**Kick-off memo: autonomous street sweeper robot**

City cleansing departments can't staff the early shift on pavements and park paths. They want a battery sweeper that works there without a driver. They buy by tender and test every figure before they accept a machine. We plan 200 a year, at a middle price.

**Work**
- Sweep a path at least 1.5 m wide, and vary that width by at least 200 mm on the move, to follow kerbs and street furniture. Striking a kerb must do no harm.
- Pick up wet leaves, grit and 66 mm drinks cans. Carry at least 25 litres of water against dust.
- Carry 60 kg of litter, in at least 60 litres, and empty itself into a pit in the station floor.
- Work six hours on a charge. The depots have 48 V chargers.

**Travel**
- Reach 6 km/h. Climb a 15% ramp fully loaded, and stop within 1 m going down it in the wet.
- Turn round between walls 4.5 m apart.
- Fit a parking bay 2.5 m long, 1.6 m wide and 2.0 m high.
- Weigh no more than 500 kg empty, for the paving and the tail lifts.

**People**
- A push of 50 N anywhere on the front must stop it.
- Each side carries the city's outdoor display: 560 x 334 x 38 mm, 3.9 kg, with four M4 threads on 200 x 100 mm.

**Upkeep**
- It lives outdoors, in rain, grit and winter salt.
- Depot staff must change the worn part of the main pick-up without tools.

**Our shop**
We are a sheet-metal and plastics-forming shop. There is no money for press tools, and only for a few small moulds. Our welded frames scatter by about a millimetre, so panels and drives must fit in spite of that.

## Design

## What the ramp and the battery allow

I budget 375 kg empty. Adding up the pieces as sized gives nearer 430 kg, so I size the drives on that: with 60 kg of litter and 28 kg of water, 518 kg.

- 15% ramp: 518 × 9.81 × 0.148 = 754 N, plus 2% rolling drag, 102 N. Total: 856 N.
- Battery: 51.2 V × 120 Ah = 6.1 kWh. Over six hours that is 1.0 kW for everything.

## Four choices that set the layout

| Question | Chosen | Rejected, and why |
|---|---|---|
| Pick-up | Cylindrical broom, with a small fan for dust | Suction alone: a 150 mm duct at 30 m/s moves 0.53 m³/s. At 3 kPa that is 1.6 kW before fan losses, over the whole budget |
| Steering | One front wheel, 80° each way | Two front wheels at 35°: on the same 840 mm wheelbase the machine sweeps a 4.9 m circle, and the walls stand 4.5 m apart |
| Variable width | Side brushes on swinging arms | Brushes on cross slides: the slides lie open to grit, and don't give way backwards at a kerb |
| Emptying | Hopper tips out at the rear, low | A trapdoor in its floor: the litter would fall on the drive motors below |

At 80° the machine turns about a point 840 / tan 80° = 148 mm from the middle of the rear axle. The front bar then sweeps a radius of 1.86 m.

## Bringing 1.68 m of litter to a 580 mm broom

Two 492 mm brushes hang on a carrier ahead of the nose. Their arms swing 40°, so the swept width runs from 1.42 to 1.68 m. Swung out, a brush's inner edge stands about 350 mm from the centre line, but the broom ends at 290. Two 460 mm inner brushes, centred at 318, close that gap.

Each front arm is a parallelogram with 106 mm links. The brush keeps its tilt, rests on the road with its own 100 N, and rides up 106 × sin 30° = 53 mm. A 400 N spring strut acts at least 82 mm from the arm's pin, so a kerb 340 mm out pushes the brush back at 96 N, or up to about 120 N where the lever is longest.

The 280 mm broom turns at 500 rpm. Its tips run at 7.3 m/s; a throw over the 535 mm ramp into the hopper takes 3.2 m/s before drag, so wet leaves have to be tried. A rubber throat hangs 15 mm from the bristles and gives way to 67 mm for a can.

## Hopper and dust

The hopper holds 72 litres level behind its ramp. It hangs from a high pivot and tips 110°. Its whole front wall is a door, which is then at the bottom. The fan draws through a panel filter that rides on the hopper and pulls out like a drawer when the hopper is tipped.

## Drives against loads

| Axis | Needed | Available |
|---|---|---|
| Rear wheels, each | 856 N × 0.15 m / 2 = 64 Nm | 65 Nm rated, 110 peak |
| Steering at a standstill | half the weight, 2,540 N × 0.7 × 30 mm = 53 Nm | 50 Nm rated, 120 peak |
| Front brush spin | 100 N × 0.4 × 0.245 m = 10 Nm | 12 Nm |
| Carrier lift | about 40 kg at up to 0.53 m, brushes swung out: 208 Nm | 2,000 N × 120 mm = 240 Nm |
| Inner brush lift | about 10 kg at 0.15 m: 15 Nm | 500 N × 168 mm = 84 Nm |
| Broom lift | about 20 kg at 0.25 m: 49 Nm | 2,000 N × 126 mm = 252 Nm |
| Hopper tip | 60 kg at 0.59 m, 40 kg at 0.45 m: 524 Nm | 2 × 2,500 N × 137 mm = 685 Nm |
| Dump door, held shut | 600 N × 0.14 m = 84 Nm | 2,000 N × 53 mm = 106 Nm |

One tipping actuator alone would give 342 Nm and stall. The actuators' screws lock themselves.

Rear wheels and steering share one hub: a flanged spindle in a double-row taper roller unit. The steering loads it hardest: 2,540 N × 0.7 = 1,780 N sideways at the road, 344 mm below the bearing, puts 612,000 Nmm on the 30 mm section's 2,650 mm³, or 231 MPa, against a yield of about 550 for a bar of this size.

The main rails are 40 x 60 x 3 tube. Half the loaded weight at mid-wheelbase, doubled for bumps, gives 5,080 N × 840 / 4 over 9,130 mm³, or 117 MPa, half of S235's yield. Fatigue at the spindle's fillet and the rails' welds has yet to be worked out.

## Materials and processes at 200 a year

| Pieces | Material | Process | What it asks of the shape |
|---|---|---|---|
| Large panels | ABS, with ASA for skirts, chin and bumper; 5 mm, or 3 for decks, turret and oval cover | Vacuum formed, trimmed, drilled | Draft, round edges; in the 5 mm panels, holes of 8.5 or 10 mm under flanged M5 heads take up the frame's scatter |
| Sensor pods, turret caps, crown cover | ABS, ASA | Small injection moulds | Even 2.5 mm walls |
| Port cups, service flaps, nose pod | PA12 | Nylon powder printing | No tool, so hinge seats and drain are built in |
| Frame, brackets | Steel S235 | Sawn or laser-cut, deburred, welded, powder-coated | Flat plates; threads drilled in jigs |
| Tunnel, hopper | Stainless 304, mostly 1.5 to 3 mm | Laser-cut, deburred, bent, welded | Open bends, no drawn corners |
| Spindles | 42CrMo4 | Turned | Flange in one piece |
| Brush hubs, hub housings | Aluminium 6061 | Turned | Round |
| Water tank | HDPE, 5 mm | Rotomoulded | Large radii |
| Flaps | Natural rubber | Cut; one moulded, one extruded | Constant section |

I buy motors, actuators, bearings, wheels, brushes, battery, fan, filter, sensors and safety controller.

## Stopping for people

A sprung bar 0.95 m wide stands ahead of the carrier. Its two springs give about 0.68 N/mm each and trip the switches after 10 mm: 2 × 0.68 × 25 mm = 34 N. Only 15 mm of stroke is left then, so the lidars must already have slowed the machine to 0.1 m/s. They are navigation sensors, so before release a safety-rated scanner must also watch the way ahead and make the safety controller enforce that slowing. Where it can see past the brushes has to be worked out, and that it slows the machine in time has to be proved. The safety controller drops both contactors and takes the drivers' enable away. Three spring brakes close.

## Cables and water

Power runs from the battery through a 125 A fuse and an isolator to the panel behind the nose. Converters supply 24 V and 12 V. The front brushes' cables and hoses lie in free bows at the swing pins. Leads to the hopper follow its torque tube and twist about it. A pump in the nose feeds a nozzle at each front brush.

## Building and servicing it

1. Weld the frame; fit electrics, hubs and wheels.
2. Fit tunnel, broom drive and inner brushes, then mast and fan.
3. Hang the hopper; fit battery and tank.
4. Close the body; slide the broom in from the right.
5. Fit tail, deck and turret, then the carrier with its brushes, and the hood last.

Six hand knobs free the skirt door, the bearing plate and the tunnel hatch. The broom then pulls off its shaft, while arms and belt stay set. Each display hangs on two straps bonded to a screwed door.

## Check against the brief

| Target | Verdict |
|---|---|
| Swept width 1.5 m, varied by 200 mm | Met swung out: 1.68 m, varied by 260 mm; drawn in, it falls to 1.42 m, and the buyer has yet to say whether it may |
| Kerb strikes | To be tested; front brushes give way at about 96 to 120 N |
| Leaves, grit, cans | To be tested; the throat opens to 67 mm |
| Water 25 litres | Met: 28 |
| 60 kg, 60 litres, empties itself | Met: 72 litres level; emptying wet leaves is to be tested |
| Six hours, 48 V | To be tested; needs an average under 1.0 kW. Front brushes (210 W), fan (250) and computer with displays (120) take 580 W before broom, inner brushes, wheels and losses, so a power budget comes first. Ask the depots whether their chargers suit 16 LiFePO4 cells, up to 58 V |
| 6 km/h | Met: 7.7 |
| 15% ramp, loaded | Met by calculation on peak torque; at rated torque only 1 Nm is in hand, with the brushes raised, so a long climb is to be tested |
| Wet stop within 1 m | To be tested; about 0.6 m from 1 m/s, a limit the controller keeps on down slopes over 5% |
| Turn within 4.5 m | Met: 3.7 m with the brushes drawn in, about 4.0 m with them swung out |
| Bay 2.5 x 1.6 x 2.0 m | Met: 2.23 x 1.43 x 1.73 m, brushes drawn in |
| 500 kg empty | Met on the estimate of 430 kg; to be weighed |
| 50 N on the front | Met on the bar by calculation; missed on the brushes, their cover and the nose, which trip nothing. Before release all three need sensing that stops the machine below 50 N, proved by a push on every part; what it adds to width and turning circle has to be worked out, and how the brushes can still sweep along a kerb without tripping it |
| Displays | Met for size and fixing: the door's window takes 560 x 334 mm, and the straps four M4 screws on 200 x 100; 3.9 kg puts under 0.01 MPa on their bond, whose hold in heat and vibration is to be tested |
| Tool-free change | Met for the broom; the disc brushes need a hex key |
| Rain, grit, salt | To be tested |
| Fit despite 1 mm of frame scatter | Not yet for the panels: 40 degrees of summer heat stretch a flank about 1.7 mm each way against the steel, which uses up the 1.75 mm of play round its front screws. Those holes must become slots, then be tested hot; the tunnel is shimmed, and each rear wheel's hub and motor centre in one hole |
| Middle price | Not costed; needs quotes for the bought parts, and our shop hours |

Three wheels buy the tight turn at the cost of stability. So the controller keeps turns under 1 m/s² sideways, with 0.9 m/s at 45° of steering and 0.4 m/s at full lock, both taken at the front wheel. At full lock the front bar then swings round at 0.87 m/s. A tilt test is due. Long frame, tunnel and hopper pieces leave the laser with sharp edges, and depot staff later reach in there. We deburr these edges by hand before welding, and handle the pieces in gloves until then.

The model that follows has neither the forward scanner nor the front's added sensing yet.

design.py (build123d, millimetres) builds the pieces and their assembly, and ends with product, the parts list, where each made piece names the folder of its shop programs. Part 1 of 6:

FILE: design.py
"""Autonomous street sweeper. It drives toward -x; its left side is -y."""

import math
from contextlib import contextmanager
from functools import cache

from build123d import *


SIDES = (-1, 1)  # left, right
PITCH = {3: 0.5, 4: 0.7, 5: 0.8, 6: 1, 8: 1.25, 10: 1.5, 12: 1.75}  # ISO 261 coarse
CLEAR = {3: 3.4, 4: 4.5, 5: 5.5, 6: 6.6, 8: 9, 10: 11}  # ISO 273 medium

# ---- Body skin. The right side mirrors the left
WALL, HALF_WIDTH, WAIST_Z, LEAN_R = 5, 480, 280, 1700  # the flanks lean in on one arc
FRONT_TURN, REAR_TURN = (-370, 380), (450, 500)  # x where the flank turns in, and its radius
CONTOUR_START, CONTOUR_FACING = (-718, 60), 184.5
CONTOUR = [(1520, 36), (190, 51.5), (4100, 12), (200, 75), (7500, 5.6), (150, 54)]  # nose, roof and tail as tangent arcs: radius, degrees
CROWN_R, CREASE_R = 1800, 18
BOND = 0.19  # glue line between two formed panels
SEAT = 0.18  # room for paint, glue or a sealing washer on a formed panel's free side
SEAM_Y, BELT_Z, HEM_Z, CHIN_Z, HOOD_X, TAIL_Z, GAP = 262, 400, 96, 205, -310, 765, 1
BRUSH_NOTCH = [(-541, HEM_Z), (-680, CHIN_Z)]  # the skirt rises over the inner brush
NOSE_NOTCH = (166, 242, 495)  # half width, from z, to z
DOOR = [(-445, 376, 20), (-389, 345, 30), (406, 345, 30), (473, 391, 30), (434, 842, 18), (80, 858, 4000), (-312, 838, 20)]
DOOR_SINK, DOOR_BEVEL, DOOR_BLEND = 8, 28, 26
DOOR_TOP_Z, DOOR_TOP_X, DOOR_LOW_Z, DOOR_LOW_X = 822, (-292, 55, 412), 368, (-370, 60, 380)
SKIRT_SCREW_X, SKIRT_SCREW_Z = {-1: 45, 1: 215}, 275  # the right one stands behind the broom door
BROOM_DOOR_X, BROOM_DOOR_Z, BROOM_KNOB_Z = (-250, 150), 302, 190  # in the right skirt, below the display door
BROOM_STRAP_X = (BROOM_DOOR_X[0] + 3, BROOM_DOOR_X[1] - 3)
PANEL_HOLE, UNDER_HOLE = 8.5, 10  # wide holes under flanged M5 heads take up the welded frame's scatter and the panels' growth in the sun
HATCH_Z, HATCH_GAP, HATCH_FIXING_AT = 890, 4, (120, 211)  # its screws: facing angle on the contour, y
DISPLAY, DISPLAY_AT, VESA = (560, 334, 38), (6, 622), (200, 100)
DOOR_POD_AT, SONAR_AT = (370, 500), [(-462, 268), (498, 268)]
FLAP, FLAP_X, FLAP_Z, FLAP_PIN, FLAP_MAGNET = (126, 92, 4), (122, 336), 944, (-48, -9), 54
MAGNET_GAP, KEY_SWITCH_AT = 1, (28, -28)  # a flap holds with 3.5 N, and tips open under 30 N on its short end
DRAIN, DRAIN_HOSE = (8, 5, 17), 10  # a spigot in each port cup's lowest edge: outside, bore, length; a 7 x 10 hose is pushed onto it
NOSE_POD, NOSE_POD_SLOPE, NOSE_CAMERA_Z = (-662, 638, 706, 90), 12, 672  # front x, foot z, brow z, width
HEADLAMP_AT, INDICATOR_AT = (155.5, 200), (160, 215)  # facing angle on the contour, y
STRAP, STRAP_HOLE, ROOF_STRAPS, BELT_FACING = (24, 44, 6), 10, (95.6, 93.2, 90.6, 88, 85.4, 9.6), 6.07  # facing angles
TAB, TAB_Y, TAB_HOLE, HOOD_TABS, CHIN_TABS, RIB_Y = (24, 50, 6), 257, 15, (168, 153), (178, 173.5), 232  # two steel ribs carry the nose's panels
VENT_Y, VENT_ROWS, VENT_D = range(-80, 81, 20), (9.01, 9.19, 9.37), 16  # the fan's air leaves through the roof's rear wall
SAFETY_EDGES, EDGE_Y = {"Upper safety edge": (7.45, 350, (115, 150)), "Lower safety edge": (5.25, 200, (-75,))}, 274  # facing angle, length, places of the leads
CROSS_EDGE_FACING, CROSS_EDGE_L, CROSS_EDGE_LEADS = (7.2, 4.6), 500, (-120, 120)  # across tail and bumper; the lower one stands 22 behind all that is rigid
STEM, STEM_HOLE, BUTTON_HOLE = 20, 20.5, 22.3  # lamps and sensors have an M20 x 1.5 stem; the stop button's hole is to IEC 60947-5-1
GATE_POCKET = (8, 1)  # width and depth, in the rim of a moulding that seats on it

# ---- Camera band, turret and mast
HEAD_X, HEAD_Z, DECK_Z, DECK_RIM_Z, DECK_SEAM_X = 125, 1029, 1172, 1151, 66
HEAD, HEAD_DRAFT, DECK_WALL, BAND_WALL, BAND_PLAY = (796, 498, 135), 5, 3, 4, 0.6  # length, width, corner
BAND_LIFT = 1.5  # the band hangs on its pillars, with its rim clear of the head plate
BAND_PILLARS = [(x, s * y) for x, y in ((-203, 180), (10, 190), (205, 190), (400, 190)) for s in SIDES]  # four screws free each half of the deck
CAMERA_Z, DEPTH_CAMERA_Y = 1116, 72
ANTENNA_AT, DOME_AT, STOP_AT = (-96, 0), (-163, 135), (-62, -165)
MAST_X = 242
TURRET = [(1160, 169, 7), (1255, 160, 9), (1345, 139, 14), (1445, 104, 18)]  # z, half length, corner chamfer
TURRET_PANEL = [(-177, 1162), (-170, 1300, 700), (-124, 1429, 8), (-60, 1429)]
TURRET_Y, TURRET_LEAN, TURRET_WALL, CAP_SCREW, CAP = 171, 13, 3, 62, (97, 84, 38)
BOOT = (59, 87, 50)  # half length, half width and corner at its foot
BEACON_D, BEACON_RISE, BEACON_WALL, BEACON_Z = 200, 26, 2.5, 1298
MAST_PLATE_Z, LIDAR_Z, CROWN_Z, TOP_Z, POST_Y, LIDAR_PCD, MAST_FOOT = 1432, 1474, 1697, 1733, 68, 88, 44
CROWN, CROWN_SCREWS = (-62, 50, 83), [(36, -52), (36, 52)]  # front x, rear x, half width
COLUMN_TUBE, SMALL_TUBE, PILLAR_D = (60, 3), (10, 2.5), 14

# ---- Frame
RAIL, BEAM, TUBE, ARM_TUBE, NOSE_POST = (40, 60, 3), (40, 40, 3), (30, 30, 2), (40, 30, 2), (50, 40, 3)  # box tube: width, height, wall
RAIL_Y, RAIL_Z, RAIL_X, NOSE_RAIL_Y, FRAME_TOP, FRAME_NOSE = 330, 370, (-385, 560), 120, 400, -652
INSIDE_Y = RAIL_Y - RAIL[0] / 2
HOOP_X, HOOP_Z, HOOP_R, POST_X, TOP_RAIL_Y, SIDE_RAIL_Z = (-320, 530), 1010, 190, 115, 110, 805
TRAY_Z, TRAY_POST_X, TRAY_END, SHELF_Z, HANGER_X = 515, 0, 95, 760, (115, 500)  # the tunnel rises behind the tray's rear tube
SHEET, CLINCH_HOLE = 4, 8.7  # the frame's sheets are tapped M4, and have clinch nuts for M6
SHELF_TOP, BEARER_L = SHELF_Z + SHEET, POST_X - HOOP_X[0] - TUBE[0]
ROOT_BOLTS = [(y, z) for y in (-60, 60) for z in (345, 425)]  # four M10 on 120 x 80
BEAM_FRONT, NOSE_DECK_TOP, WING_X, WING_Y = HOOP_X[0] - RAIL[0] / 2, FRAME_TOP + 10, (-589, -545), 248
BOSS_D = 18

# ---- Running gear
AXLE_X, WHEEL_D, TYRE_W, STEER_X, FRONT_WHEEL_D = 370, 300, 80, -470, 280
HUB_BOLT, WHEEL_PCD, HUB_PILOT, HUB_FACE = 48, 100, 70, 80
HUB_BEARING, HUB_BEARING_Z, HUB_NUT = (30, 62, 48), 8, (44, 10.7)  # a double-row taper roller unit; its M30 x 1.5 nut: across, high
AXLE_BEAM_Z, SCANNER_X, SCANNER_SCREW, BAY_CAMERA_AT = 120, 545, 38, (497, -165)  # the scanner looks out under the skirts, 80 above the road
WHEEL_HUB_Y, BRAKE_DRUM, BRAKE_ANCHORS, BRAKE_LEAD = (21, 35), 160, [(-16, 48), (16, 48)], (58, 40)  # the front wheel's bearing seats and its brake
TRACTION_MOTOR, STEERING_MOTOR = (100, 280), (60, 215)  # frame size and length
FORK_Y, FORK_Z = 50, FRAME_TOP - HUB_FACE - 8
PIVOT_D, PIVOT_TUBE, BUSH = 20, (36, 6), (25, 14, 34, 2)  # bush: seat, length, flange, its thickness
KEY = (6, 6, 28)  # DIN 6885 A
CLEVIS_T, CLEVIS_PIN, ROLLER_JACK_SCREW, SHIM_RING = 6, 40, 35, 1.4  # each nut seats on its shoulder, outside the clevis; shim rings leave 0.2 to 0.6 of end play
EYE, CLEVIS = 12.5, 13  # from a lug, and from a cheek of a clevis, to the middle of the actuator
FLOAT = 30  # the long hole in each lift rod's eye: a brush hangs on its end, and is free to ride up over the ground

# ---- Roller, tunnel and hopper
ROLLER_AT, ROLLER_D, ROLLER_L, ROCK_AT, ROLLER_MOTOR_AT = (-20, 141), 280, 580, (-265, 170), (-265, 276)
ROLLER_JACK_AT, ROLLER_JACK_PIN = (130, 316), (ROCK_AT[0], 300)  # the actuator lies above the broom's way out
IDLER_KNOB, IDLER_DOWELS = (-207, 166), [(-231, 168), (-183, 164)]
SHIM, ROCKER_T, BELT_SET = 1, 10, 3  # shims take up the frame's scatter; the motor slides each way to tension the belt
TUNNEL_Y = INSIDE_Y - SHIM
ROCK_Y = TUNNEL_Y + 10 + BUSH[3] + 0.5
ROCK_OUT = ROCK_Y + ROCKER_T
ROLLER_LIFT = [-8, 14]  # from 33 mm of bristle bend and wear to 60 mm clear of the ground
BELT_Y, TEETH, BELT_PITCH = -376, (15, 90), 5
ROLLER_ENDS, ROLLER_KEYS, IDLER_ENDS, IDLER_KEYS = (-400, 228), (-381, -260), (232, 376), (260,)  # both shafts reach into the broom's right hub
GUARD_PILLARS, GUARD_RISE, GUARD_DEPTH = [(-190, 234), (-125, 198)], 73, 64
TUNNEL_BACK_X, TUNNEL_BOLTS, ROOF_END_Z, ROOF_SLOPE, ROOF_T = 130, (-190, 100), 523, math.tan(math.radians(22)), 1.5
TUNNEL = [(-232, 90), (-232, 195), (-196, 240), (-196, ROOF_END_Z - (TUNNEL_BACK_X + 196) * ROOF_SLOPE, 180), (TUNNEL_BACK_X - 0.3, ROOF_END_Z - 0.3 * ROOF_SLOPE)]  # one curve turns the throw into the mouth
TUNNEL_BACK = [(0, 60), (0, 300), (-16, 372), (0, 412), (0, 550)]  # its hollow takes the dump door's safety edge
OUTLET, MOUTH, DEFLECTOR_ANGLE = (220, 442, ROOF_END_Z), (232, 436, 536), 25  # the tunnel's and the hopper's opening: half width, from z, to z
THROAT_X, THROAT_SCREW_Z, THROAT_CURL = ROLLER_AT[0] - ROLLER_D / 2 - 19, 302, (200, 18)  # the rubber throat hangs 15 from the bristles, and gives way to 67 for a can or a bottle
THROAT_BOLTS, BROOM_WEAR = [(x, THROAT_SCREW_Z) for x in (-122, -100)], 33  # its bar slides back in slots as the broom wears
BROOM_WAY, TUNNEL_HATCH_T, TUNNEL_HATCH_SCREWS = ROLLER_D + 8, 2, [(-195, 106), (-150, 250), (110, 250)]  # the broom slides out sideways
SEAL_T = 12  # the shut hopper squeezes both foam seals to 8
RAIL_SLEEVE, OVERFLOW_AT, OVERFLOW_HOLE = (13, 2), (280, 455), 32
SIDE_FLAP_X, CROSS_FLAP_Y, FLAP_HEM, FLAP_SCREW_Z, FRONT_FLAP_LIFT, STRIP_W = (-150, -70, 105), (-270, 0, 270), 3, 74, 30, 22
FRONT_SLITS = range(-250, 251, 50)
HOPPER_Y, HOPPER_FRONT, HOPPER_TOP, HOPPER_T, HOPPER_WALL = 244, 140, 650, 2, 1.5  # floor and door take the wear; sides and hood are thinner
HOPPER_LIP = HOPPER_FRONT + HOPPER_T + 0.5  # the whole front wall is the dump door, which shuts on this edge
HOPPER_FLOOR = [(HOPPER_LIP + 0.7, 401), (280, 270), (430, 216)]
HINGE_BAR, HINGE_BAR_X, HINGE_Y, DOOR_TUBE = (25, 25, 2), (120, 520), 218, (20, 20, 2)
DUMP_DOOR_AT, DUMP_DOOR_Z, DUMP_DOOR_RANGE = (132, HOPPER_TOP + HINGE_BAR[1] / 2), (372, 644), 75
DOOR_PIN, DOOR_BASE, DOOR_EDGE = (110, 716), (500, 704), (26, 480)  # the door's safety edge: across, long
MOUTH_FLAP_AT, MOUTH_FLAP, MOUTH_FLAP_OPEN, FINGER_Y, FINGER_R = (147, 428), (480, 146), 46, 223, 6  # open, it is a ramp up to z 535: 72 litres lie level behind it
SPRING_HINGE, SPRING_HINGE_Y, LEAF_SCREWS = (100, 10, 1.5), 130, (30, -14, 18)  # length, knuckle, leaf; screws: apart each way, on the door, on the flap
FILL_SENSOR_Z = 585
TAIL_FACING, TAIL_SPREAD, TAIL_BOSS_Y, TAIL_STAND = 6.3, 1.25, 180, 56
DUMP_AT, DUMP_PIN, DUMP_BASE, DUMP_LUG_Y, DUMP_RANGE = (580, 870), (368, 757), (-300, 835), 318, 110
DUMP_TIPPED = DUMP_RANGE - 1  # where the hopper waits while its door is open, just short of the end switches
DUMP_JACK_Y, DUMP_GRIP, CHEEK_SPACER, CHEEK_REACH = HOPPER_Y + 3 - CLEVIS, 2 * CLEVIS + 16, (20, 30), 35  # each dump actuator lies in a clevis at both ends
FILTER_X, FILTER, FILTER_H, FILTER_RAIL, SHAKER_X, FAN_X = 360, (250, 370), 48, 12, -85, 312  # the filter rides on the hopper and closes its air window; its dust falls behind the ramp
FAN_FEET, AIR_PORT, AIR_SLOT, AIR_SLOTS = (70, 140), 128, (84, 11), [(FILTER_X + s * 46, 16 * k) for s in SIDES for k in range(-10, 11)]
WING_SPAN = 26  # the filter cover's screws turn clear of the door's actuator
FAN_OUTLET, DUCT_T = (171, 10, 90, 82), 1.5  # reach, from y, to y, height
TANK, TANK_X, TANK_STRAP_Y, TANK_FOOT = (370, 400, 220), -100, 60, 197
BATTERY, BATTERY_X, BATTERY_FEET = (390, 520, 190), -102, (150, 275)
PUMP_X = -595

# ---- Brushes and their carrier. The carrier's sizes count from its pivot; it stands raised
CARRIER_AT, CARRIER_TILT, CARRIER_DROP = (-695, 291), 14, 27  # the last 5 degrees of its drop follow the bristles' wear
NOSE_PLATE_X, NOSE_POST_Y, NOSE_POST_Z, LIFT_BASE, LIFT_PIN = -670, 130, (250, 465), (-711, 461), (-234, -29)
LIFT_ARM_Y, CARRIER_TIE_X = 92.5, -285
CHEEK_Y, CHEEK_Z, CHEEK_SCREWS = 105, (425, 468), [(90, 436), (90, 458)]  # the number plate unscrews to free the hood
COVER, COVER_X, COVER_Z, COVER_BEVEL, COVER_SCREWS = (386, 784, 160), -451, (25, 92), (35, 22), (100, 130)
COVER_NOTCH = (-178, 72, 50)  # its rim is cut back over each arm: from x, to x, up to z
SWING_AT, SWING_ANGLE, SWING_RANGE, SWING_BASE = (-610, 292), 25, 40, (-50, 145)  # it sweeps 1.42 to 1.68 m; swung out, the arm leaves the feeler its whole stroke
LEVER_L, LEVER_ANGLE, ARM_FOOT, GRIP_AT, GRIP_RISE = 105, 110, -58, (26, 72), 16
ARM_BOX, ARM_WEB, ARM_END = (58, 54, 2.5), 12, 13  # width, height, sheet; from its pins up to its web, and out to its ends
LINK, LINK_X, LINK_Z, LINK_END = (35, 20), (38, 144), (-55, -27), 12  # a guide link inside each arm makes a parallelogram with it
LINK_L, LINK_CHEEK_Y, LINK_CHEEK_T, LINK_PIN, ARM_PIN = LINK_X[1] - LINK_X[0], ARM_TUBE[0] / 2, 4, 50, 60
LINK_BUSH, CHEEK_BUSH = (12, 10, 18, 2), (12, 4, 18, 2)  # seat, length, flange, its thickness
BRUSH_FLOAT = 30  # each brush rests on the road with its own 100 N, and rides up 53 mm
TILT_PLATE_X, TILT_PLATE_T, TILT_BOLT_Y, TILT_BOLT_Z = 162, 8, 15, -54
BRUSH_LEAN, LEAN_SET, BRUSH_PITCH = 10, 5, 6  # the head leans outward about one bolt, and is set each way in the other's slot; its plate falls away from the arm
MOTOR_AT, MOTOR_PLATE_T, MOTOR_PLATE_R, MOTOR_FLANGE = (162, -57), 6, 8, (38, 20)  # from the plate's knee; sheet, bend radius; its flange above and below the pivot bolt
NOZZLE_EAR, NOZZLE_BEND, NOZZLE_RISE = (-114, -41, 217, 44), 70, 26  # x and y from the motor, heading, width
BEAM_Z, FEELER_X, FEELER, FEELER_BEND, FEELER_ROD_Y, FEELER_TRAVEL = 5, -722, (40, 20, 2), (232, 330, 38, 35), 130, 25
FEELER_SWITCH_X, FEELER_SPRING = -530, (1.6, 22, 10, 54, 69)  # wire, outside, coils, fitted, free: the bar trips after 10 mm, at 34 N
BUFFER = (25, 15)  # the bar rocks on two rubber buffers, so that a push on one end moves one rod alone
INNER_BRUSH_AT, INNER_MOTOR_Z, INNER_TILT, INNER_LIFT = (-531, 318), 133, 5, [-5, 5]  # from 33 mm of bristle bend and wear to 33 mm clear of the ground
INNER_PIVOT, INNER_HANGER_Y, INNER_ARM_Y, INNER_PIN, INNER_BASE = (-385, 190), (224, 306), 236, (-570, 150), (-514, 422)  # each hangs on a leading arm
FRONT_BRUSH, INNER_BRUSH = (492, 270, 110), (460, 150, 92)  # across the tips, across the block, height; bristles are drawn unbent
DISC_D, DISC_T, DISC_WINDOWS, DISC_WEB = 300, 6, (5, 64, 129), 50  # windows: count, from radius, to radius
HUB_SEAT_Z, HUB_END_Z, DRIVE_PLATE_T = -21, -45, 2  # below the motor's face; the disc stands 18 clear above the brush's drive plate
MOTOR_PCD, BRUSH_PCD, HUB_BOSS = 84, 64, 40

# ---- Electrics. Each unit: width, height, depth, and its places on the panel (y, z) or the head plate (x, y)
PANEL_X = HOOP_X[0] - TUBE[0] / 2 - SHEET
PANEL_UNITS = {
    "Motor driver": ((90, 90, 38), [(y, 680) for y in (-244, -122, 122, 244)]),
    "Body module": ((90, 90, 30), [(0, 680)]),
    "Traction driver": ((170, 100, 50), [(-195, 572)]),
    "Actuator driver": ((150, 100, 36), [(205, 572)]),
    "Contactor": ((60, 64, 46), [(-255, 455)]),
    "Distributor": ((140, 70, 32), [(-120, 455)]),
    "Fuse block": ((60, 70, 32), [(15, 455)]),
    "Converter 24 V": ((110, 70, 32), [(135, 455)]),
    "Actuator contactor": ((60, 64, 40), [(260, 455)]),
}
SWITCH_UNITS = {"Main fuse": ((70, 40, 36), [(-125, 805)]), "Isolator": ((60, 60, 44), [(-125, 885)])}
SWITCH_PLATE_Y, SWITCH_SCREWS = (-180, -76), [(-298, -168), (-298, -86)]
SAFETY_UNITS, SAFETY_PLATE_Y, SAFETY_SCREWS = {"Fuse block 24 V": ((96, 28, 30), [(140, 792)]), "Safety controller": ((96, 100, 45), [(140, 862)])}, (76, 204), [(-298, 90), (-298, 190)]
SAFETY_PLUGS = ("stop", "hopper edges", "traction", "contactor", "run", "left edge", "left feeler", "right feeler", "right edge", "actuators", "scanner", "supply", "actuator contactor", "brushes")
HEAD_UNITS = {
    "Computer": ((200, 160, 60), [(-70, 0)]),
    "Inertial unit": ((50, 50, 24), [(115, 0)]),
    "Router": ((100, 75, 28), [(390, 0)]),
    "Converter 12 V": ((110, 70, 32), [(390, 85)]),
    "Fuse block 12 V": ((60, 40, 30), [(390, -80)]),
}
BOARD, BOARD_AT, BOARD_HOLES = (140, 90, 1.6), (12, 572), (64, 39)
PLUG_ROW, PLUG_PITCH, BOARD_COVER, BOARD_COVER_SCREW, CABLE_ENTRY = 36, 30, (156, 106, 45), 91, (126, 18)
BOARD_ROWS = (("supply", "lamps", "run", "fill sensor"), ("pump", "shaker", "bus in", "bus out"))  # each plug is of its own kind, but for the two on the bus
BOARD_PLUGS = {name: (PLUG_PITCH * (k - 1.5), s * PLUG_ROW) for s, row in zip(SIDES, BOARD_ROWS) for k, name in enumerate(row)}
NOSE_WAY, HEAD_WAY, MAST_WAY_Z = (309, 140, 26), (-228, 100, 30), 1100  # cable slots: place, length, width
BATTERY_SOCKETS = {"plus": -115, "minus": -75, "bus": -35, "key": 65, "charge": 105, "dock": 145}
PUMP_PORTS = [(14, -55), (-14, -66), (-14, -44)]  # inlet and two outlets

UP, DOWN, AHEAD, BEHIND = (0, 0, 1), (0, 0, -1), (-1, 0, 0), (1, 0, 0)
BASE = (Align.CENTER, Align.CENTER, Align.MIN)
OVER = Rot(180, 0, 0)
CARRIER = Pos(CARRIER_AT[0], 0, CARRIER_AT[1]) * Rot(0, CARRIER_TILT, 0)
INNER = Pos(INNER_BRUSH_AT[0], 0, INNER_MOTOR_Z) * Rot(0, -INNER_TILT, 0)  # only the brushes' front edges sweep
TILT = Pos(TILT_PLATE_X + TILT_PLATE_T, -TILT_BOLT_Y, TILT_BOLT_Z) * Rot(BRUSH_LEAN, 0, 0)  # on the left arm: the pivot bolt, and the motor's face
MOTOR_SEAT = TILT * Pos(0, 0, MOTOR_FLANGE[0]) * Rot(0, BRUSH_PITCH, 0) * Pos(*MOTOR_AT)
SCANNER = Pos(SCANNER_X, 0, AXLE_BEAM_Z + BEAM[1] / 2)


# ======== Places and features


def facing(origin, z, x=None):
    """A place whose z points a given way."""
    z = Vector(z).normalized()
    x = Vector(x or ((0, 1, 0) if abs(z.X) > 0.95 else (1, 0, 0)))
    return Location(Plane(origin, x - z * x.dot(z), z))


def sideways(y, at=(0, 0)):
    """Stands a piece that is drawn in the side view (x, z); its thickness runs from y to the left."""
    return facing((at[0], y, at[1]), (0, -1, 0))


def both_sides(y, thickness):
    return [sideways(-y), sideways(y + thickness)]


def outward(at, y):
    """Left and right places on an axis across the machine, each looking out."""
    return [facing((at[0], s * y, at[1]), (0, s, 0)) for s in SIDES]


def endways(x):
    """Stands a piece that is drawn in the end view (y, z); its thickness runs from x to the rear."""
    return facing((x, 0, 0), BEHIND)


def spot(place, *at):
    return (place * Pos(*at or (0, 0, 0))).position


def way_of(place, way=UP):
    return spot(place, *way) - place.position


def handed(place, side):
    """A place on the left, or its mirror image on the right."""
    origin, x, z = (Vector(v.X, -side * v.Y, v.Z) for v in (place.position, way_of(place, BEHIND), way_of(place)))
    return facing(origin, z, tuple(x))


def corners(a, b, x=0, y=0):
    return [(x + i * a, y + j * b) for i in SIDES for j in SIDES]


def circle_of(d, count, start=45):
    return [(d / 2 * math.cos(a), d / 2 * math.sin(a)) for a in (math.radians(start + 360 * k / count) for k in range(count))]


def outline(points):
    """A closed sketch. A third number rounds that corner, or chamfers it if it is negative."""
    with BuildSketch() as sketch:
        with BuildLine():
            Polyline(*[p[:2] for p in points], close=True)
        make_face()
        for x, y, size in (p for p in points if len(p) > 2):
            corner = sketch.vertices().sort_by_distance((x, y, 0))[0]
            (fillet if size > 0 else chamfer)(corner, abs(size))
    return sketch.sketch


def oblong(x0, x1, y0, y1, r=0):
    return outline([(x, y, r) if r else (x, y) for x, y in ((x0, y0), (x1, y0), (x1, y1), (x0, y1))])


def beside(points, distance, closed=False):
    """The corners of a line that runs at a distance to the left of the given one."""
    points = [Vector(p[:2]) for p in points]
    normals = [Vector(0, 0, 1).cross(b - a).normalized() for a, b in zip(points, points[1:] + points[:closed])]
    pairs = zip(normals[-1:] + normals, normals) if closed else zip(normals[:1] + normals, normals + normals[-1:])
    return [tuple(p + (a + b) * (distance / (1 + a.dot(b))))[:2] for p, (a, b) in zip(points, pairs)]


def folded(path, t, r):
    """The section of sheet t thick, bent along a middle line with inside radius r, or a corner's own third number."""
    radii, points = [p[2] if len(p) > 2 else r for p in path[1:-1]], [Vector(p[:2]) for p in path]
    turns = [(b - a).cross(c - b).Z for a, b, c in zip(points, points[1:], points[2:])]
    faces = []
    for s in SIDES:
        line = beside(path, s * t / 2)
        faces.append([line[0], *((*p, r if turn * s > 0 else r + t) for p, turn, r in zip(line[1:-1], turns, radii)), line[-1]])
    return outline(faces[0] + faces[1][::-1])


def prism(sketch, z0, z1, mode=Mode.ADD, place=Location()):
    extrude(place * Pos(0, 0, z0) * sketch, z1 - z0, dir=way_of(place), mode=mode)


def block(x0, x1, y0, y1, z0, z1, r=0, mode=Mode.ADD):
    prism(oblong(x0, x1, y0, y1, r), z0, z1, mode)


def placed(places):
    return [p if isinstance(p, Location) else Pos(*p) for p in places]


def rounds(d, z0, z1, places=((0, 0),), mode=Mode.ADD):
    with Locations(*[p * Pos(0, 0, z0) for p in placed(places)]):
        Cylinder(d / 2, z1 - z0, align=BASE, mode=mode)


def holes(d, places=((0, 0),), z0=-20, z1=20):
    rounds(d, z0, z1, places, Mode.SUBTRACT)


def turn(profile, mode=Mode.ADD):
    """Revolves (radius, z) corners about z."""
    revolve(Plane.XZ * outline(profile), Axis.Z, mode=mode)


def sink(profile, places):
    """Takes a turned hollow out at each place."""
    with BuildPart() as tool:
        turn(profile)
    add([p * tool.part for p in placed(places)], mode=Mode.SUBTRACT)


def tapped(d, depth, places):
    """Blind threads down from each place, drilled three pitches deeper."""
    core, floor = round(d - PITCH[d] + 0.01, 1) / 2, -depth - 3 * PITCH[d]
    sink([(0, 0), (d / 2, 0), (d / 2, -depth), (core, -depth), (core, floor), (0, floor - 0.6 * core)], places)


def insert_bosses(places, z0, z1):
    """Cored bosses that hang from a moulding's top, for M5 heat-set inserts."""
    with BuildPart() as boss:
        turn([(3, z0), (5.2, z0), (5.8, z1), (2.3, z1), (2.7, z0 + 8), (3, z0 + 8)])
    add([p * boss.part for p in placed(places)])


DOOR_POD_GATE, SONAR_POD_GATE, CAP_GATE = (0, 47, -0.6), (0, 23, 0), (CAP[0] / 2, CAP[0] + 4, 0)


def gate_pocket(x, y, z):
    """Sinks the gate's scar into the rim that lies at y."""
    width, depth = GATE_POCKET
    section = outline([(-width / 2 - 1, -2), (width / 2 + 1, -2), (width / 2, depth), (-width / 2, depth)])
    prism(section, -6, 6, Mode.SUBTRACT, sideways(y, (x, z)))


def both_ends(length):
    return [OVER, Pos(0, 0, length)]


def box_section(w, h, wall):
    with BuildSketch() as sketch:
        RectangleRounded(w, h, 2 * wall)
        RectangleRounded(w - 2 * wall, h - 2 * wall, wall, mode=Mode.SUBTRACT)
    return sketch.sketch


def pipe(d, wall, length):
    rounds(d, 0, length)
    holes(d - 2 * wall, z0=0, z1=length)


def stadium(length, width):
    with BuildSketch() as sketch:
        SlotOverall(length, width)
    return sketch.sketch


def hexagon(flats):
    return outline(circle_of(flats / math.cos(math.pi / 6), 6, 0))


def key_seat(d, z):
    """The floor of a DIN 6885 keyway on the +x side of a shaft."""
    return facing((d / 2 - 3.5, 0, z), BEHIND, UP)


def keyed_bore(d, z0, z1):
    holes(d, z0=z0, z1=z1)
    block(0, d / 2 + 2.8, -KEY[0] / 2, KEY[0] / 2, z0, z1, mode=Mode.SUBTRACT)


# ======== The skin


def contour_arcs():
    """Centre, radius, first facing angle and sweep of each arc of the contour."""
    point, angle = Vector(CONTOUR_START), CONTOUR_FACING
    for radius, swept in CONTOUR:
        centre = point - Vector(radius, 0).rotate(Axis.Z, angle)
        yield centre, radius, angle, swept
        angle -= swept
        point = centre + Vector(radius, 0).rotate(Axis.Z, angle)


def crown(y, inset):
    return inset * math.hypot(1, y / CROWN_R) + y * y / (2 * CROWN_R)


def on_contour(angle, y, inset=0):
    """The place on nose, roof or tail that faces this angle (0 rear, 90 up, 180 ahead), looking out."""
    centre, radius = next((c, r) for c, r, first, swept in contour_arcs() if angle >= first - swept)
    out = Vector(1, 0).rotate(Axis.Z, angle)
    p = centre + out * (radius - crown(y, inset))
    return facing((p.X, y, p.Y), (out.X, y / CROWN_R, out.Y), (out.Y, 0, -out.X))


def on_flank(x, z, side=-1, inset=0):
    """The place on a flank, looking out; inset moves it in along that line."""
    start, radius = FRONT_TURN if x < 0 else REAR_TURN
    yaw = math.asin((x - start) / radius) if abs(x) > abs(start) else 0
    reach = LEAN_R - radius * (1 - math.cos(yaw))
    lean = math.asin((z - WAIST_Z) / reach)
    y = side * (reach * math.cos(lean) - LEAN_R + HALF_WIDTH)
    return facing((x, y, z), (math.sin(yaw), side * math.cos(yaw) * math.cos(lean), math.cos(yaw) * math.sin(lean))) * Pos(0, 0, -inset)


def tab_place(angle, side, y=TAB_Y, sag=0.23):
    return on_contour(angle, side * y, WALL + sag + TAB[2]) * Rot(0, 0, 90 - 90 * side)


def fixing_tab(side):
    return tab_place(HATCH_FIXING_AT[0], side, HATCH_FIXING_AT[1], 0.6)


def belt_strap(side):
    """Bonded to the flank's rear face; the skirt's last screw goes into it."""
    return on_contour(BELT_FACING, side * RAIL_Y, WALL + 0.1 + STRAP[2]) * Rot(0, 0, 90)


def belt_screw(side):
    return belt_strap(side) * Pos(0, -STRAP_HOLE, STRAP[2] + WALL + 0.1 + SEAT)


def safety_edge_place(piece, side):
    return on_contour(SAFETY_EDGES[piece][0], side * EDGE_Y, -0.1)


def edge_leads(piece):
    return [safety_edge_place(piece, -1) * Pos(x, 0) for x in SAFETY_EDGES[piece][2]]


def tab_screws(angles, sides=SIDES, hole=-TAB_HOLE):
    """A tab's inner screw holds hood or chin, its outer one flank or skirt."""
    return [tab_place(a, s) * Pos(0, hole, TAB[2] + WALL + 0.2 + SEAT) for s in sides for a in angles]


def tail_screws(level, rise=SEAT):
    return [on_contour(TAIL_FACING + level * TAIL_SPREAD, s * TAIL_BOSS_Y) * Pos(0, 0, rise) for s in SIDES]


def pair_on_contour(angle, y):
    return [on_contour(angle, s * y) for s in SIDES]


TAIL_LAMPS, DOCK_CONTACTS = pair_on_contour(8.4, 190), pair_on_contour(5.6, 50)
TAIL_SONARS, TAIL_CAMERA = [p * Rot(0, 0, 90) for p in pair_on_contour(8.4, 105)], on_contour(8.4, 0) * Rot(0, 0, 90)  # they look back while it reverses
CROSS_EDGES = [on_contour(angle, 0, -0.1) for angle in CROSS_EDGE_FACING]
NOSE_CAMERA = facing((NOSE_POD[0], 0, NOSE_CAMERA_Z), AHEAD)
HATCH_FIXINGS = [fixing_tab(s) * Pos(0, TAB_HOLE, TAB[2] + WALL + 0.55 + SEAT) for s in SIDES]
DOOR_SCREWS = [(x, DOOR_TOP_Z) for x in DOOR_TOP_X] + [(x, DOOR_LOW_Z) for x in DOOR_LOW_X]


@cache
def flank_block(inset):
    """All that lies behind the left flank's surface."""
    axis = Axis((0, LEAN_R - HALF_WIDTH, WAIST_Z), BEHIND)
    with BuildSketch(Plane.XY.offset(WAIST_Z)) as plan:
        with BuildLine():
            front, rear = (CenterArc((x, r - HALF_WIDTH), r - inset, 270, swept) for (x, r), swept in ((FRONT_TURN, -80), (REAR_TURN, 50)))
            Line(front @ 0, rear @ 0)
            Polyline(front @ 1, ((front @ 1).X, -60), ((rear @ 1).X, -60), rear @ 1)
        make_face()
    with BuildPart() as part:
        revolve(plan.sketch.rotate(axis, -36), axis, 54)
    return part.part


@cache
def contour_block(inset):
    """All that lies under nose, roof and tail."""
    with BuildPart() as part:
        for y in (-500, 0, 500):
            with BuildSketch(Plane.XZ.offset(-y)):
                with BuildLine():
                    arcs = [CenterArc(c, r - crown(y, inset), first, -swept) for c, r, first, swept in contour_arcs()]
                    Polyline(arcs[0] @ 0, (-500, 0), (500, 0), arcs[-1] @ 1)
                make_face()
        loft()
    return part.part


def door_recess(inset):
    """The bevelled hollow that the door lies in."""
    slope, wires = DOOR_SINK / DOOR_BEVEL, []
    for spread, flat in ((-8, -150), (-8, None), (DOOR_BEVEL + 14, None), (DOOR_BEVEL + 14, -600)):
        rim = outline([(*p, corner[2] + spread) for p, corner in zip(beside(DOOR, -spread, True), DOOR)])
        depth = DOOR_SINK - slope * (spread - 3) + inset * math.hypot(1, slope)
        edges = []
        for edge in rim.wire().order_edges():
            points = [on_flank(p.X, p.Y, inset=depth).position for p in edge.positions([k / 6 for k in range(7)])]
            edges.append(Edge.make_spline([Vector(p.X, flat or p.Y, p.Z) for p in points], parameters=list(range(7))))
        wires.append(Wire(edges))
    return Solid.make_loft(wires, ruled=True) - flank_block(DOOR_SINK + SEAT + inset)


@cache
def hull(inset):
    """The left half of the body as one solid."""
    with BuildPart() as part:
        add(flank_block(inset))
        add(contour_block(inset), mode=Mode.INTERSECT)
        crease = [e for e in part.edges() if e.geom_type != GeomType.LINE and all(v.Y < -200 for v in e.vertices()) and any(v.Z > HEM_Z for v in e.vertices())]
        fillet(crease, CREASE_R - inset)
        add(door_recess(inset), mode=Mode.SUBTRACT)
        surround = outline(beside(DOOR, -1.5 * DOOR_BEVEL, True)).face()
        fillet([e for e in part.edges() if e.center().Y < -SEAM_Y and surround.is_inside((e.center().X, e.center().Z))], DOOR_BLEND)
    return part.part


def skin(solid, *box):
    """One wall of a solid, inside a box."""
    add(solid(0))
    block(*box, mode=Mode.INTERSECT)
    add(solid(WALL), mode=Mode.SUBTRACT)


def rout(sketches, view):
    for sketch in sketches:
        prism(sketch, -1300, 1300, Mode.SUBTRACT, view)


def flank_windows(flaps):
    """The opening behind the door, with a tab for its middle screw, and the flaps' openings."""
    x, top = DOOR_TOP_X[1], DOOR_TOP_Z + 6
    tab = [(x + 22, top, 11), (x + 22, top - 28, 11), (x - 22, top - 28, 11), (x - 22, top, 11)]
    door = outline([(-390, 422, 20), (436, 422, 20), (408, 770, 20), (360, top, 20), *tab, (-240, top, 20), (-298, 785, 20)])
    w, h = FLAP[0] / 2 + 2.5, FLAP[1] / 2 - 0.5
    return [door, *(oblong(x - w, x + w, FLAP_Z - h - 1, FLAP_Z + h - 1, 15) for x in FLAP_X if flaps)]


def skirt_notch():
    (x0, z0), (x1, z1) = BRUSH_NOTCH
    return outline([(x0 + (x0 - x1) / 4, z0 - (z1 - z0) / 4, 11), (x1, z1, 30), (-740, z1, 11), (-740, z0 - 60, 11), (x0, z0 - 60, 11)])


def nose_notch():
    return oblong(-NOSE_NOTCH[0], NOSE_NOTCH[0], *NOSE_NOTCH[1:], 11)


def display_place(side):
    return on_flank(*DISPLAY_AT, side, DOOR_SINK - 3)


def display_window():
    (w, h, _), place = DISPLAY, display_place(-1)
    return oblong(DISPLAY_AT[0] - w / 2 - 1, DISPLAY_AT[0] + w / 2 + 1, spot(place, 0, -h / 2 - 1, -12).Z, spot(place, 0, h / 2 + 1, -5).Z, 16)


def roof_window(extra=0):
    length, width, corner = HEAD[0] / 2 - 2 + extra, HEAD[1] / 2 - 2 + extra, HEAD[2] - 2 + extra
    return oblong(HEAD_X - length, HEAD_X + length, -width, width, corner)


def flank(flaps):
    with BuildPart() as part:
        skin(hull, -900, 900, -600, -SEAM_Y, BELT_Z + BOND, 1200)
        rout(flank_windows(flaps), sideways(0))
        holes(UNDER_HOLE, [on_flank(x, DOOR_TOP_Z) for x in DOOR_TOP_X])
        holes(PANEL_HOLE, tab_screws(HOOD_TABS, [-1], TAB_HOLE) + edge_leads("Upper safety edge"))
    return part.part


def make_left_flank():
    return flank(flaps=True)


def make_right_flank():
    return mirror(flank(flaps=False), Plane.XZ)


def broom_opening(gap=0):
    return oblong(BROOM_DOOR_X[0] + gap, BROOM_DOOR_X[1] - gap, HEM_Z - 30, BROOM_DOOR_Z - gap, 14 - gap)


def broom_knobs(side):
    return [on_flank(x - s * STRAP_HOLE, BROOM_KNOB_Z, side, -SEAT - 0.06) for x, s in zip(BROOM_STRAP_X, SIDES)]


def skirt(side):
    """Drawn on the left."""
    with BuildPart() as part:
        skin(hull, -900, 900, -600, -SEAM_Y, HEM_Z, BELT_Z)
        rout([skirt_notch(), *[broom_opening()] * (side > 0)], sideways(0))
        holes(UNDER_HOLE, [on_flank(x, DOOR_LOW_Z) for x in DOOR_LOW_X])
        holes(PANEL_HOLE, [on_flank(SKIRT_SCREW_X[side], SKIRT_SCREW_Z), belt_screw(-1), *tab_screws(CHIN_TABS, [-1], TAB_HOLE), *edge_leads("Lower safety edge")])
        holes(STEM_HOLE, [on_flank(*at) for at in SONAR_AT])
    return part.part


def make_left_skirt():
    return skirt(-1)


def make_right_skirt():
    return mirror(skirt(1), Plane.XZ)


def make_broom_door():
    with BuildPart() as part:
        skin(flank_block, *BROOM_DOOR_X, -600, -SEAM_Y, HEM_Z, BROOM_DOOR_Z)
        prism(broom_opening(GAP), 300, 600, Mode.INTERSECT, sideways(0))
        holes(PANEL_HOLE, broom_knobs(-1))
    return mirror(part.part, Plane.XZ)


@cache
def make_left_door():
    with BuildPart() as part:
        add(flank_block(DOOR_SINK - WALL))
        prism(outline(DOOR), 300, 600, Mode.INTERSECT, sideways(0))
        add(flank_block(DOOR_SINK), mode=Mode.SUBTRACT)
        rout([display_window()], sideways(0))
        holes(PANEL_HOLE, [on_flank(*at) for at in DOOR_SCREWS])
        holes(STEM_HOLE, [on_flank(*DOOR_POD_AT) * Pos(-16, 0)])
    return part.part


def make_right_door():
    return mirror(make_left_door(), Plane.XZ)


def make_hood():
    with BuildPart() as part:
        skin(contour_block, -900, 0, -SEAM_Y + GAP, SEAM_Y - GAP, BELT_Z + GAP, HATCH_Z)
        rout([nose_notch()], endways(0))
        holes(PANEL_HOLE, tab_screws(HOOD_TABS))
        holes(STEM_HOLE, [*pair_on_contour(*HEADLAMP_AT), *pair_on_contour(*INDICATOR_AT)])
        holes(25, [on_contour(161.1, 0)])  # the nose camera's lead
    return part.part


def make_hatch():
    with BuildPart() as part:
        skin(contour_block, -900, HOOD_X - HATCH_GAP, -SEAM_Y + GAP, SEAM_Y - GAP, HATCH_Z + GAP, 1200)
        holes(PANEL_HOLE, HATCH_FIXINGS)
    return part.part


def make_hatch_seal():  # bonded under roof and flanks, it leads the rain in the hatch's seams down past the electrics
    with BuildPart() as part:
        add(contour_block(WALL + 0.1))
        block(-900, HOOD_X + 12, -SEAM_Y - 12, SEAM_Y + 12, HATCH_Z - 10, 1200, mode=Mode.INTERSECT)
        add(contour_block(WALL + 3), mode=Mode.SUBTRACT)
        block(-900, HOOD_X - 18, 14 - SEAM_Y, SEAM_Y - 14, 0, 1200, mode=Mode.SUBTRACT)
    return part.part


def make_safety_edge(piece):
    half, radius = SAFETY_EDGES[piece][1] / 2, CONTOUR[4][0] * math.hypot(1, EDGE_Y / CROWN_R)
    with BuildPart() as part:
        prism(edge_section(-3), -half, half, place=endways(0))
        holes(2 * radius, [sideways(0, (0, -radius))])
    return part.part


def edge_section(foot=0):
    return outline([(-10, foot), (10, foot), (10, 25, 9), (-10, 25, 9)])


def make_cross_safety_edge():
    radius = math.hypot(CROWN_R, CROSS_EDGE_L / 3)
    axis, swept = Axis((0, 0, -radius), BEHIND), math.degrees(CROSS_EDGE_L / radius)
    with BuildPart() as part:
        revolve((Plane.XZ * edge_section()).rotate(axis, -swept / 2), axis, swept)
    return part.part


def make_chin():
    with BuildPart() as part:
        skin(contour_block, -900, 0, -SEAM_Y + GAP, SEAM_Y - GAP, CHIN_Z, BELT_Z)
        rout([nose_notch()], endways(0))
        holes(PANEL_HOLE, tab_screws(CHIN_TABS))
    return part.part


def make_roof():
    with BuildPart() as part:
        skin(contour_block, HOOD_X, 900, -SEAM_Y + GAP, SEAM_Y - GAP, TAIL_Z, 1200)
        rout([roof_window()], Location())
        holes(VENT_D, [on_contour(angle, y) for angle in VENT_ROWS for y in VENT_Y])
    return part.part


def make_tail():  # swings out with the hopper
    with BuildPart() as part:
        skin(contour_block, 0, 900, -SEAM_Y + 3 * GAP, SEAM_Y - 3 * GAP, BELT_Z + GAP, TAIL_Z - 8)
        holes(PANEL_HOLE, tail_screws(1) + [on_contour(CROSS_EDGE_FACING[0], y) for y in CROSS_EDGE_LEADS])
        holes(STEM_HOLE, [*TAIL_LAMPS, *TAIL_SONARS, TAIL_CAMERA])
    return part.part


def make_bumper():
    with BuildPart() as part:
        skin(contour_block, 0, 900, -SEAM_Y + 3 * GAP, SEAM_Y - 3 * GAP, HEM_Z, BELT_Z)
        holes(PANEL_HOLE, tail_screws(-1) + [on_contour(CROSS_EDGE_FACING[1], y) for y in CROSS_EDGE_LEADS])
        holes(STEM_HOLE, DOCK_CONTACTS)
    return part.part


def make_seam_strap():  # bonded behind a seam
    with BuildPart() as part:
        block(-STRAP[0] / 2, STRAP[0] / 2, -STRAP[1] / 2, STRAP[1] / 2, 0, STRAP[2], 3)
        holes(5, [(0, -STRAP_HOLE)])
    return part.part


def make_display_strap():  # its feet, 120 long, are bonded to the door
    back, half = -DISPLAY[2] - 1, DISPLAY[1] / 2 + 6
    toe, heel = (Vector(v, -4.1 - v * v / (2 * (LEAN_R - DOOR_SINK))) for v in (half + 24, half))
    path = [(-toe.X, toe.Y), (-half, heel.Y), (-half, back), (half, back), (half, heel.Y), (toe.X, toe.Y)]
    with BuildPart() as part:
        prism(folded(path, 2, 2), -15, 15)
        for s in SIDES:
            prism(folded([(s * p.X, p.Y) for p in (heel + (toe - heel) / 4, toe)], 2, 2), 15, 105)
        holes(CLEAR[4], [facing((s * VESA[1] / 2, back, 0), (0, 1, 0)) for s in SIDES])
    return part.part


DOOR_R = LEAN_R - DOOR_SINK + WALL


def door_face():
    """The door's curve under its pod."""
    return facing((-100, 0, -DOOR_R), BEHIND) * Solid.make_cylinder(DOOR_R, 200)

def door_pod(d):
    """Its solid form, d under the surface."""
    with BuildPart() as part:
        loft([Pos(0, 0, -2) * oblong(d - 62, 62 - 1.2 * d, 1.2 * d - 48, 48 - 1.2 * d, 8 - d), Pos(0, 0, 24 - d) * oblong(0.85 * d - 59, 44 - 0.5 * d, 0.6 * d - 32, 32 - 0.6 * d, 6 - d)])
        loft([Pos(0, 0, z) * oblong(-49 - w, 17 + w, -23 - w, 23 + w, 3 + w) for z, w in ((15 - d, 1.5 + d), (25, 1.9 + d))], mode=Mode.SUBTRACT)
        fillet(part.edges().filter_by_position(Axis.Z, 14.9 - d, 15.1 - d), 1.25 + d)
        fillet(part.edges().group_by(Axis.Z)[-1], 3.75 - d)
    return part.part


def make_door_pod():
    with BuildPart() as part:
        add(door_pod(0))
        add([door_pod(2.5), door_face()], mode=Mode.SUBTRACT)
        holes(STEM_HOLE, [(-16, 0)])
        gate_pocket(*DOOR_POD_GATE)
    return part.part


def sonar_pod(d):
    with BuildPart() as part:
        loft([stadium(82 - 2 * d, 46 - 2 * d), Pos(0, 0, 28 - d) * stadium(70 - 1.6 * d, 36 - 1.6 * d)])
        fillet(part.edges().group_by(Axis.Z)[-1], 3.5 - d)
    return part.part


def make_sonar_pod():
    with BuildPart() as part:
        add(sonar_pod(0))
        add(sonar_pod(2.5), mode=Mode.SUBTRACT)
        holes(STEM_HOLE, z1=30)
        gate_pocket(*SONAR_POD_GATE)
    return part.part


def nose_pod(inset):
    front, foot, brow, width = NOSE_POD
    back, top = front + width, brow + width * math.tan(math.radians(NOSE_POD_SLOPE))
    with BuildPart() as part:
        prism(outline(beside([(front, foot), (back, foot), (back, top), (front, brow)], inset, True)), inset - width / 2, width / 2 - inset, place=sideways(0))
        fillet(part.edges(), 4 - inset)
    return part.part


def make_nose_pod():
    with BuildPart() as part:
        add(nose_pod(0))
        add([nose_pod(3), contour_block(-SEAT)], mode=Mode.SUBTRACT)
        holes(STEM_HOLE, [NOSE_CAMERA])
    return part.part


CUP = (FLAP[0] / 2 + 4, FLAP[1] / 2 + 5)  # inside: half width, half height
CUP_DRAIN = sideways(-CUP[1], (0, -37))


def make_port_cup():  # behind each flap
    (w, h), (spigot, bore, length) = CUP, DRAIN
    pins = outward(FLAP_PIN, h)
    with BuildPart() as part:
        block(-w - 3, w + 3, -h - 3, h + 3, -42, -2, 13)
        block(-w - 14, w + 14, -h - 10, h + 10, -10, -2, 16)
        rounds(2 * (LEAN_R - WALL), -100, 100, [facing((0, 0, -LEAN_R), BEHIND)], Mode.INTERSECT)
        block(-w, w, -h, h, -39, 0, 10, Mode.SUBTRACT)
        rounds(7, -10.5, -5, pins)
        rounds(6, -5, 0, pins)
        for s in SIDES:
            block(FLAP_PIN[0] - 2, FLAP_PIN[0] + 8, s * (h - 10.5), s * h, -39, -8)
        holes(3.1, pins, -11, 11)
        rounds(12, -39, -FLAP[2], [(FLAP_MAGNET, 0)])
        holes(6.1, [(FLAP_MAGNET, 0)], -FLAP[2] - 3 - MAGNET_GAP, 0)
        holes(STEM_HOLE, [(0, 0), KEY_SWITCH_AT], -45, -30)
        rounds(spigot, 0, length, [CUP_DRAIN])
        holes(bore, [CUP_DRAIN], -bore, length)
    return part.part


def make_service_flap():
    w, h, t = FLAP[0] / 2, FLAP[1] / 2, FLAP[2]
    x, z = FLAP_PIN
    with BuildPart() as part:
        block(-w, w, -h, h, -t, 0, 15)
        prism(outline([(x - 4, -t), (x - 4, z - 4, 3.9), (x + 4, z - 4, 3.9), (x + 4, -t)]), -40, 40, place=sideways(0))
        holes(3.3, [sideways(0, FLAP_PIN)], -40, 40)
        holes(6.1, [(FLAP_MAGNET, 0)], -t, -t + 3)
    return part.part


# ======== Camera band, deck, turret and mast

BAND_IN = DECK_WALL + SEAT


@cache
def head(inset, play=0):
    length, width, corner = HEAD
    with BuildPart() as part:
        for z in (HEAD_Z - 20, DECK_Z - inset):
            d = inset + play + (z - HEAD_Z) * math.tan(math.radians(HEAD_DRAFT))
            with BuildSketch(Plane((HEAD_X, 0, z))):
                RectangleRounded(length - 2 * d, width - 2 * d, corner - d)
        loft()
        fillet(part.edges().group_by(Axis.Z)[-1], 15 - inset + play)
    return part.part


def on_band(way, along):
    """The place on the band's wall that looks this way."""
    slope, way = math.tan(math.radians(HEAD_DRAFT)), Vector(way)
    reach = HEAD[bool(way.Y)] / 2 - BAND_IN - BAND_PLAY - (CAMERA_Z - HEAD_Z) * slope
    across = Vector(0, 0, 1).cross(way)
    return facing(Vector(HEAD_X, 0, CAMERA_Z) + way * reach + across * along, way + Vector(0, 0, slope), tuple(across))


BAND_CAMERAS = [on_band(way, 0) for way in ((0, -1, 0), (0, 1, 0), AHEAD, BEHIND)]
BAND_WINDOWS = [on_band(AHEAD, s * DEPTH_CAMERA_Y) for s in SIDES]
TURRET_SLOPE = math.tan(math.radians(TURRET_LEAN))
BEACONS = [facing((0, s * (TURRET_Y - TURRET_SLOPE * (BEACON_Z - DECK_Z)), BEACON_Z), (0, s, TURRET_SLOPE)) for s in SIDES]


def band_window():
    x0, x1 = BAND_PILLARS[2][0], BAND_PILLARS[-1][0]
    half = [(-220, 200, 95), (x0 - 25, 200, 12), (x0 - 25, 172, 12), (x1 + 60, 172, 60)]
    return outline([(x, -y, r) for x, y, r in half] + half[::-1])


def deck_window():
    return oblong(MAST_X - 110, MAST_X + 110, -110, 110, 30)


def make_camera_band():
    with BuildPart() as part:
        add(head(BAND_IN, BAND_PLAY))
        split(bisect_by=Plane.XY.offset(HEAD_Z + BAND_LIFT))
        add(head(BAND_IN + BAND_WALL, BAND_PLAY), mode=Mode.SUBTRACT)
        rout([band_window()], Location())
        holes(7, BAND_PILLARS, DECK_Z - 10, DECK_Z)
        holes(STEM_HOLE, BAND_CAMERAS + BAND_WINDOWS)
    return part.part


def make_band_seal():
    """Its lip lies on the roof, and its stem fills the slot round the band"""
    with BuildPart() as lap:
        add(contour_block(-0.1))
        rout([roof_window(-0.1)], Location())
    with BuildPart() as part:
        prism(roof_window(6), HEAD_Z, DECK_Z)
        add(contour_block(-2), mode=Mode.INTERSECT)
        for solid in (lap.part, contour_block(WALL), head(BAND_IN, BAND_PLAY - 0.1)):
            add(solid, mode=Mode.SUBTRACT)
    return part.part


def deck(x0, x1):
    add(head(0))
    block(x0, x1, -300, 300, DECK_RIM_Z, DECK_Z + 1, mode=Mode.INTERSECT)
    add(head(DECK_WALL), mode=Mode.SUBTRACT)
    holes(6, BAND_PILLARS, DECK_RIM_Z, DECK_Z)


def make_front_deck():
    with BuildPart() as part:
        deck(-400, DECK_SEAM_X - GAP)
        holes(STEM_HOLE, [ANTENNA_AT, *((DOME_AT[0], s * DOME_AT[1]) for s in SIDES)], DECK_RIM_Z, DECK_Z)
        holes(BUTTON_HOLE, [STOP_AT], DECK_RIM_Z, DECK_Z)
    return part.part


def make_rear_deck():
    with BuildPart() as part:
        deck(DECK_SEAM_X, 700)
        rout([deck_window()], Location())
    return part.part


def make_deck_seal():
    """Its stem fills the seam from rim to rim; its foot, cut back to the band's window, lies under both halves"""
    with BuildPart() as part:
        add(head(0))
        block(DECK_SEAM_X - GAP - 0.25, DECK_SEAM_X, -300, 300, DECK_RIM_Z, DECK_Z + 1, mode=Mode.INTERSECT)
        add(head(DECK_WALL), mode=Mode.SUBTRACT)
        block(DECK_SEAM_X - 12, DECK_SEAM_X + 12, -171, 171, DECK_Z - DECK_WALL - 2, DECK_Z - DECK_WALL)
    return part.part


def turret_section(z, x, y, corner, inset):
    """An oblong with chamfered and rounded corners."""
    half = [(x - corner, -y), (x, corner - y), (x, y - corner), (x - corner, y)]
    return Pos(0, 0, z) * outline([(*p, 8 - inset) for p in beside(half + [(-a, -b) for a, b in half], inset, True)])


@cache
def turret(inset):
    top, d = TURRET[-1][0] - inset, inset * math.hypot(1, TURRET_SLOPE)
    with BuildPart() as panel:  # the raised panels, front and rear, run down to the deck, with no undercut
        side = [(*p, *(r - inset for r in corner[2:])) for p, corner in zip(beside(TURRET_PANEL, -inset), TURRET_PANEL)]
        prism(outline([*side, (side[-1][0], side[0][1])]), -200, 200, place=sideways(0))
        for place in BEACONS:
            split(bisect_by=Plane(place).offset(-28 - inset), keep=Keep.BOTTOM)
        fillet([e for e in panel.edges() if abs(e.center().Y) > 20 and e.center().X < -70 and e.center().Z > DECK_Z], 5 - inset)
    with BuildPart() as part:
        loft([turret_section(z, x, TURRET_Y - TURRET_SLOPE * (z - DECK_Z), corner, d) for z, x, corner in TURRET])
        block(-200, 200, -200, 200, HEAD_Z, top, mode=Mode.INTERSECT)
        fillet(part.faces().sort_by(Axis.Z)[-1].edges(), 5 - inset)
        add([panel.part, Rot(0, 0, 180) * panel.part])
    return part.part


def turret_window():
    return oblong(-55, 55, -POST_Y - 14, POST_Y + 14, 45)


def make_turret():
    with BuildPart() as part:
        add(turret(0))
        split(bisect_by=Plane.XY.offset(DECK_Z + BOND))
        add(turret(TURRET_WALL), mode=Mode.SUBTRACT)
        prism(turret_window(), MAST_PLATE_Z, LIDAR_Z, Mode.SUBTRACT)
        holes(CLEAR[5], corners(CAP_SCREW, CAP_SCREW), MAST_PLATE_Z, LIDAR_Z)
        holes(STEM_HOLE, BEACONS)
    return part.part


def turret_cap(inset):
    foot, top, height = CAP
    with BuildPart() as part:
        loft([turret_section(0, foot, foot + 4, 17, inset), turret_section(height - inset, top + inset / 3, top + 2 + inset / 3, 15, inset)])
        fillet(part.edges().group_by(Axis.Z)[-1], 5 - inset)
        split(bisect_by=Plane((0.2 - inset, 0, 0), z_dir=(1, 0, -0.02)))
    return part.part


def make_turret_cap():
    """One of two halves that close round the lidar and the posts."""
    height = CAP[2]
    with BuildPart() as part:
        add(turret_cap(0))
        add(turret_cap(2.5), mode=Mode.SUBTRACT)
        insert_bosses([(CAP_SCREW, s * CAP_SCREW) for s in SIDES], 0, height - 2.5)
        holes(106, z1=height)
        extrude(Pos(0, 0, height) * Rot(0, 0, 90) * stadium(2 * POST_Y + 44, 28), height, dir=DOWN, taper=-4, mode=Mode.SUBTRACT)  # the mould shuts along its leaning ends
        gate_pocket(*CAP_GATE)
    return part.part


def mast_boot(inset):
    (x, y, corner), height = BOOT, LIDAR_Z + 5 - TURRET[-1][0] - inset
    with BuildPart() as part:
        loft([Pos(0, 0, z) * oblong(d - x, x - d, d - y, y - d, corner - d) for z, d in ((0, inset), (height, inset + height / 10))])
        fillet(part.edges().group_by(Axis.Z)[-1], 3 - inset)
    return part.part


def make_mast_boot():
    """Bonded over the turret's window, under the cap, and stretched round lidar and posts: rain that passes the cap runs off outside"""
    with BuildPart() as part:
        add(mast_boot(0))
        add(mast_boot(2.5), mode=Mode.SUBTRACT)
        holes(102, z1=CAP[2])
        holes(21, [(0, s * POST_Y) for s in SIDES], z1=CAP[2])
    return part.part


def beacon_ball(inset):
    radius = (BEACON_D**2 / 4 + BEACON_RISE**2) / (2 * BEACON_RISE)
    return Pos(0, 0, BEACON_RISE - radius) * Solid.make_sphere(radius - inset, angle1=35)


def make_beacon_dome():
    with BuildPart() as part:
        add(beacon_ball(0))
        split(bisect_by=Plane.XY)
        add(beacon_ball(BEACON_WALL), mode=Mode.SUBTRACT)
    return part.part


def make_mast_foot():
    with BuildPart() as part:
        block(-56, 56, -56, 56, 0, 6, 10)
        holes(40)
        holes(CLEAR[6], corners(MAST_FOOT, MAST_FOOT))
    return part.part


def make_mast_column():
    with BuildPart() as part:
        pipe(*COLUMN_TUBE, MAST_PLATE_Z - HEAD_Z - 6)
        holes(20, [facing((0, 0, MAST_WAY_Z - HEAD_Z - 6), BEHIND)], 0, 40)
    return part.part


def crown_outline(extra=0):
    front, rear, half = CROWN[0] - extra, CROWN[1] + extra, CROWN[2] + extra
    return outline([(front, -half, 56 + extra), (rear, -half, 34 + extra), (rear, half, 34 + extra), (front, half, 56 + extra)])


def lidar_plate(t):
    prism(crown_outline(), 0, t)
    holes(20)
    holes(16.5, [(0, s * POST_Y) for s in SIDES])
    holes(CLEAR[4], circle_of(LIDAR_PCD, 3, 0))


def make_mast_plate():
    with BuildPart() as part:
        lidar_plate(6)
    return part.part


def make_crown_plate():
    with BuildPart() as part:
        lidar_plate(5)
        holes(CLEAR[5], CROWN_SCREWS)
    return part.part


def crown_cover(inset):
    with BuildPart() as part:
        loft([crown_outline(3.3 - inset), Pos(0, 0, TOP_Z - CROWN_Z - inset) * crown_outline(2.3 - inset)])
        fillet(part.edges().group_by(Axis.Z)[-1], 4 - inset)
    return part.part


def make_crown_cover():
    with BuildPart() as part:
        add(crown_cover(0))
        add(crown_cover(2.5), mode=Mode.SUBTRACT)
        insert_bosses(CROWN_SCREWS, 5, TOP_Z - CROWN_Z - 2.5)
    return part.part


POST_L = CROWN_Z - MAST_PLATE_Z - 6
MAST_POST = [(5, -6), (8, -6, -1), (8, 0), (11, 0), (11, POST_L), (8, POST_L), (8, POST_L + 17, -1), (5, POST_L + 17)]
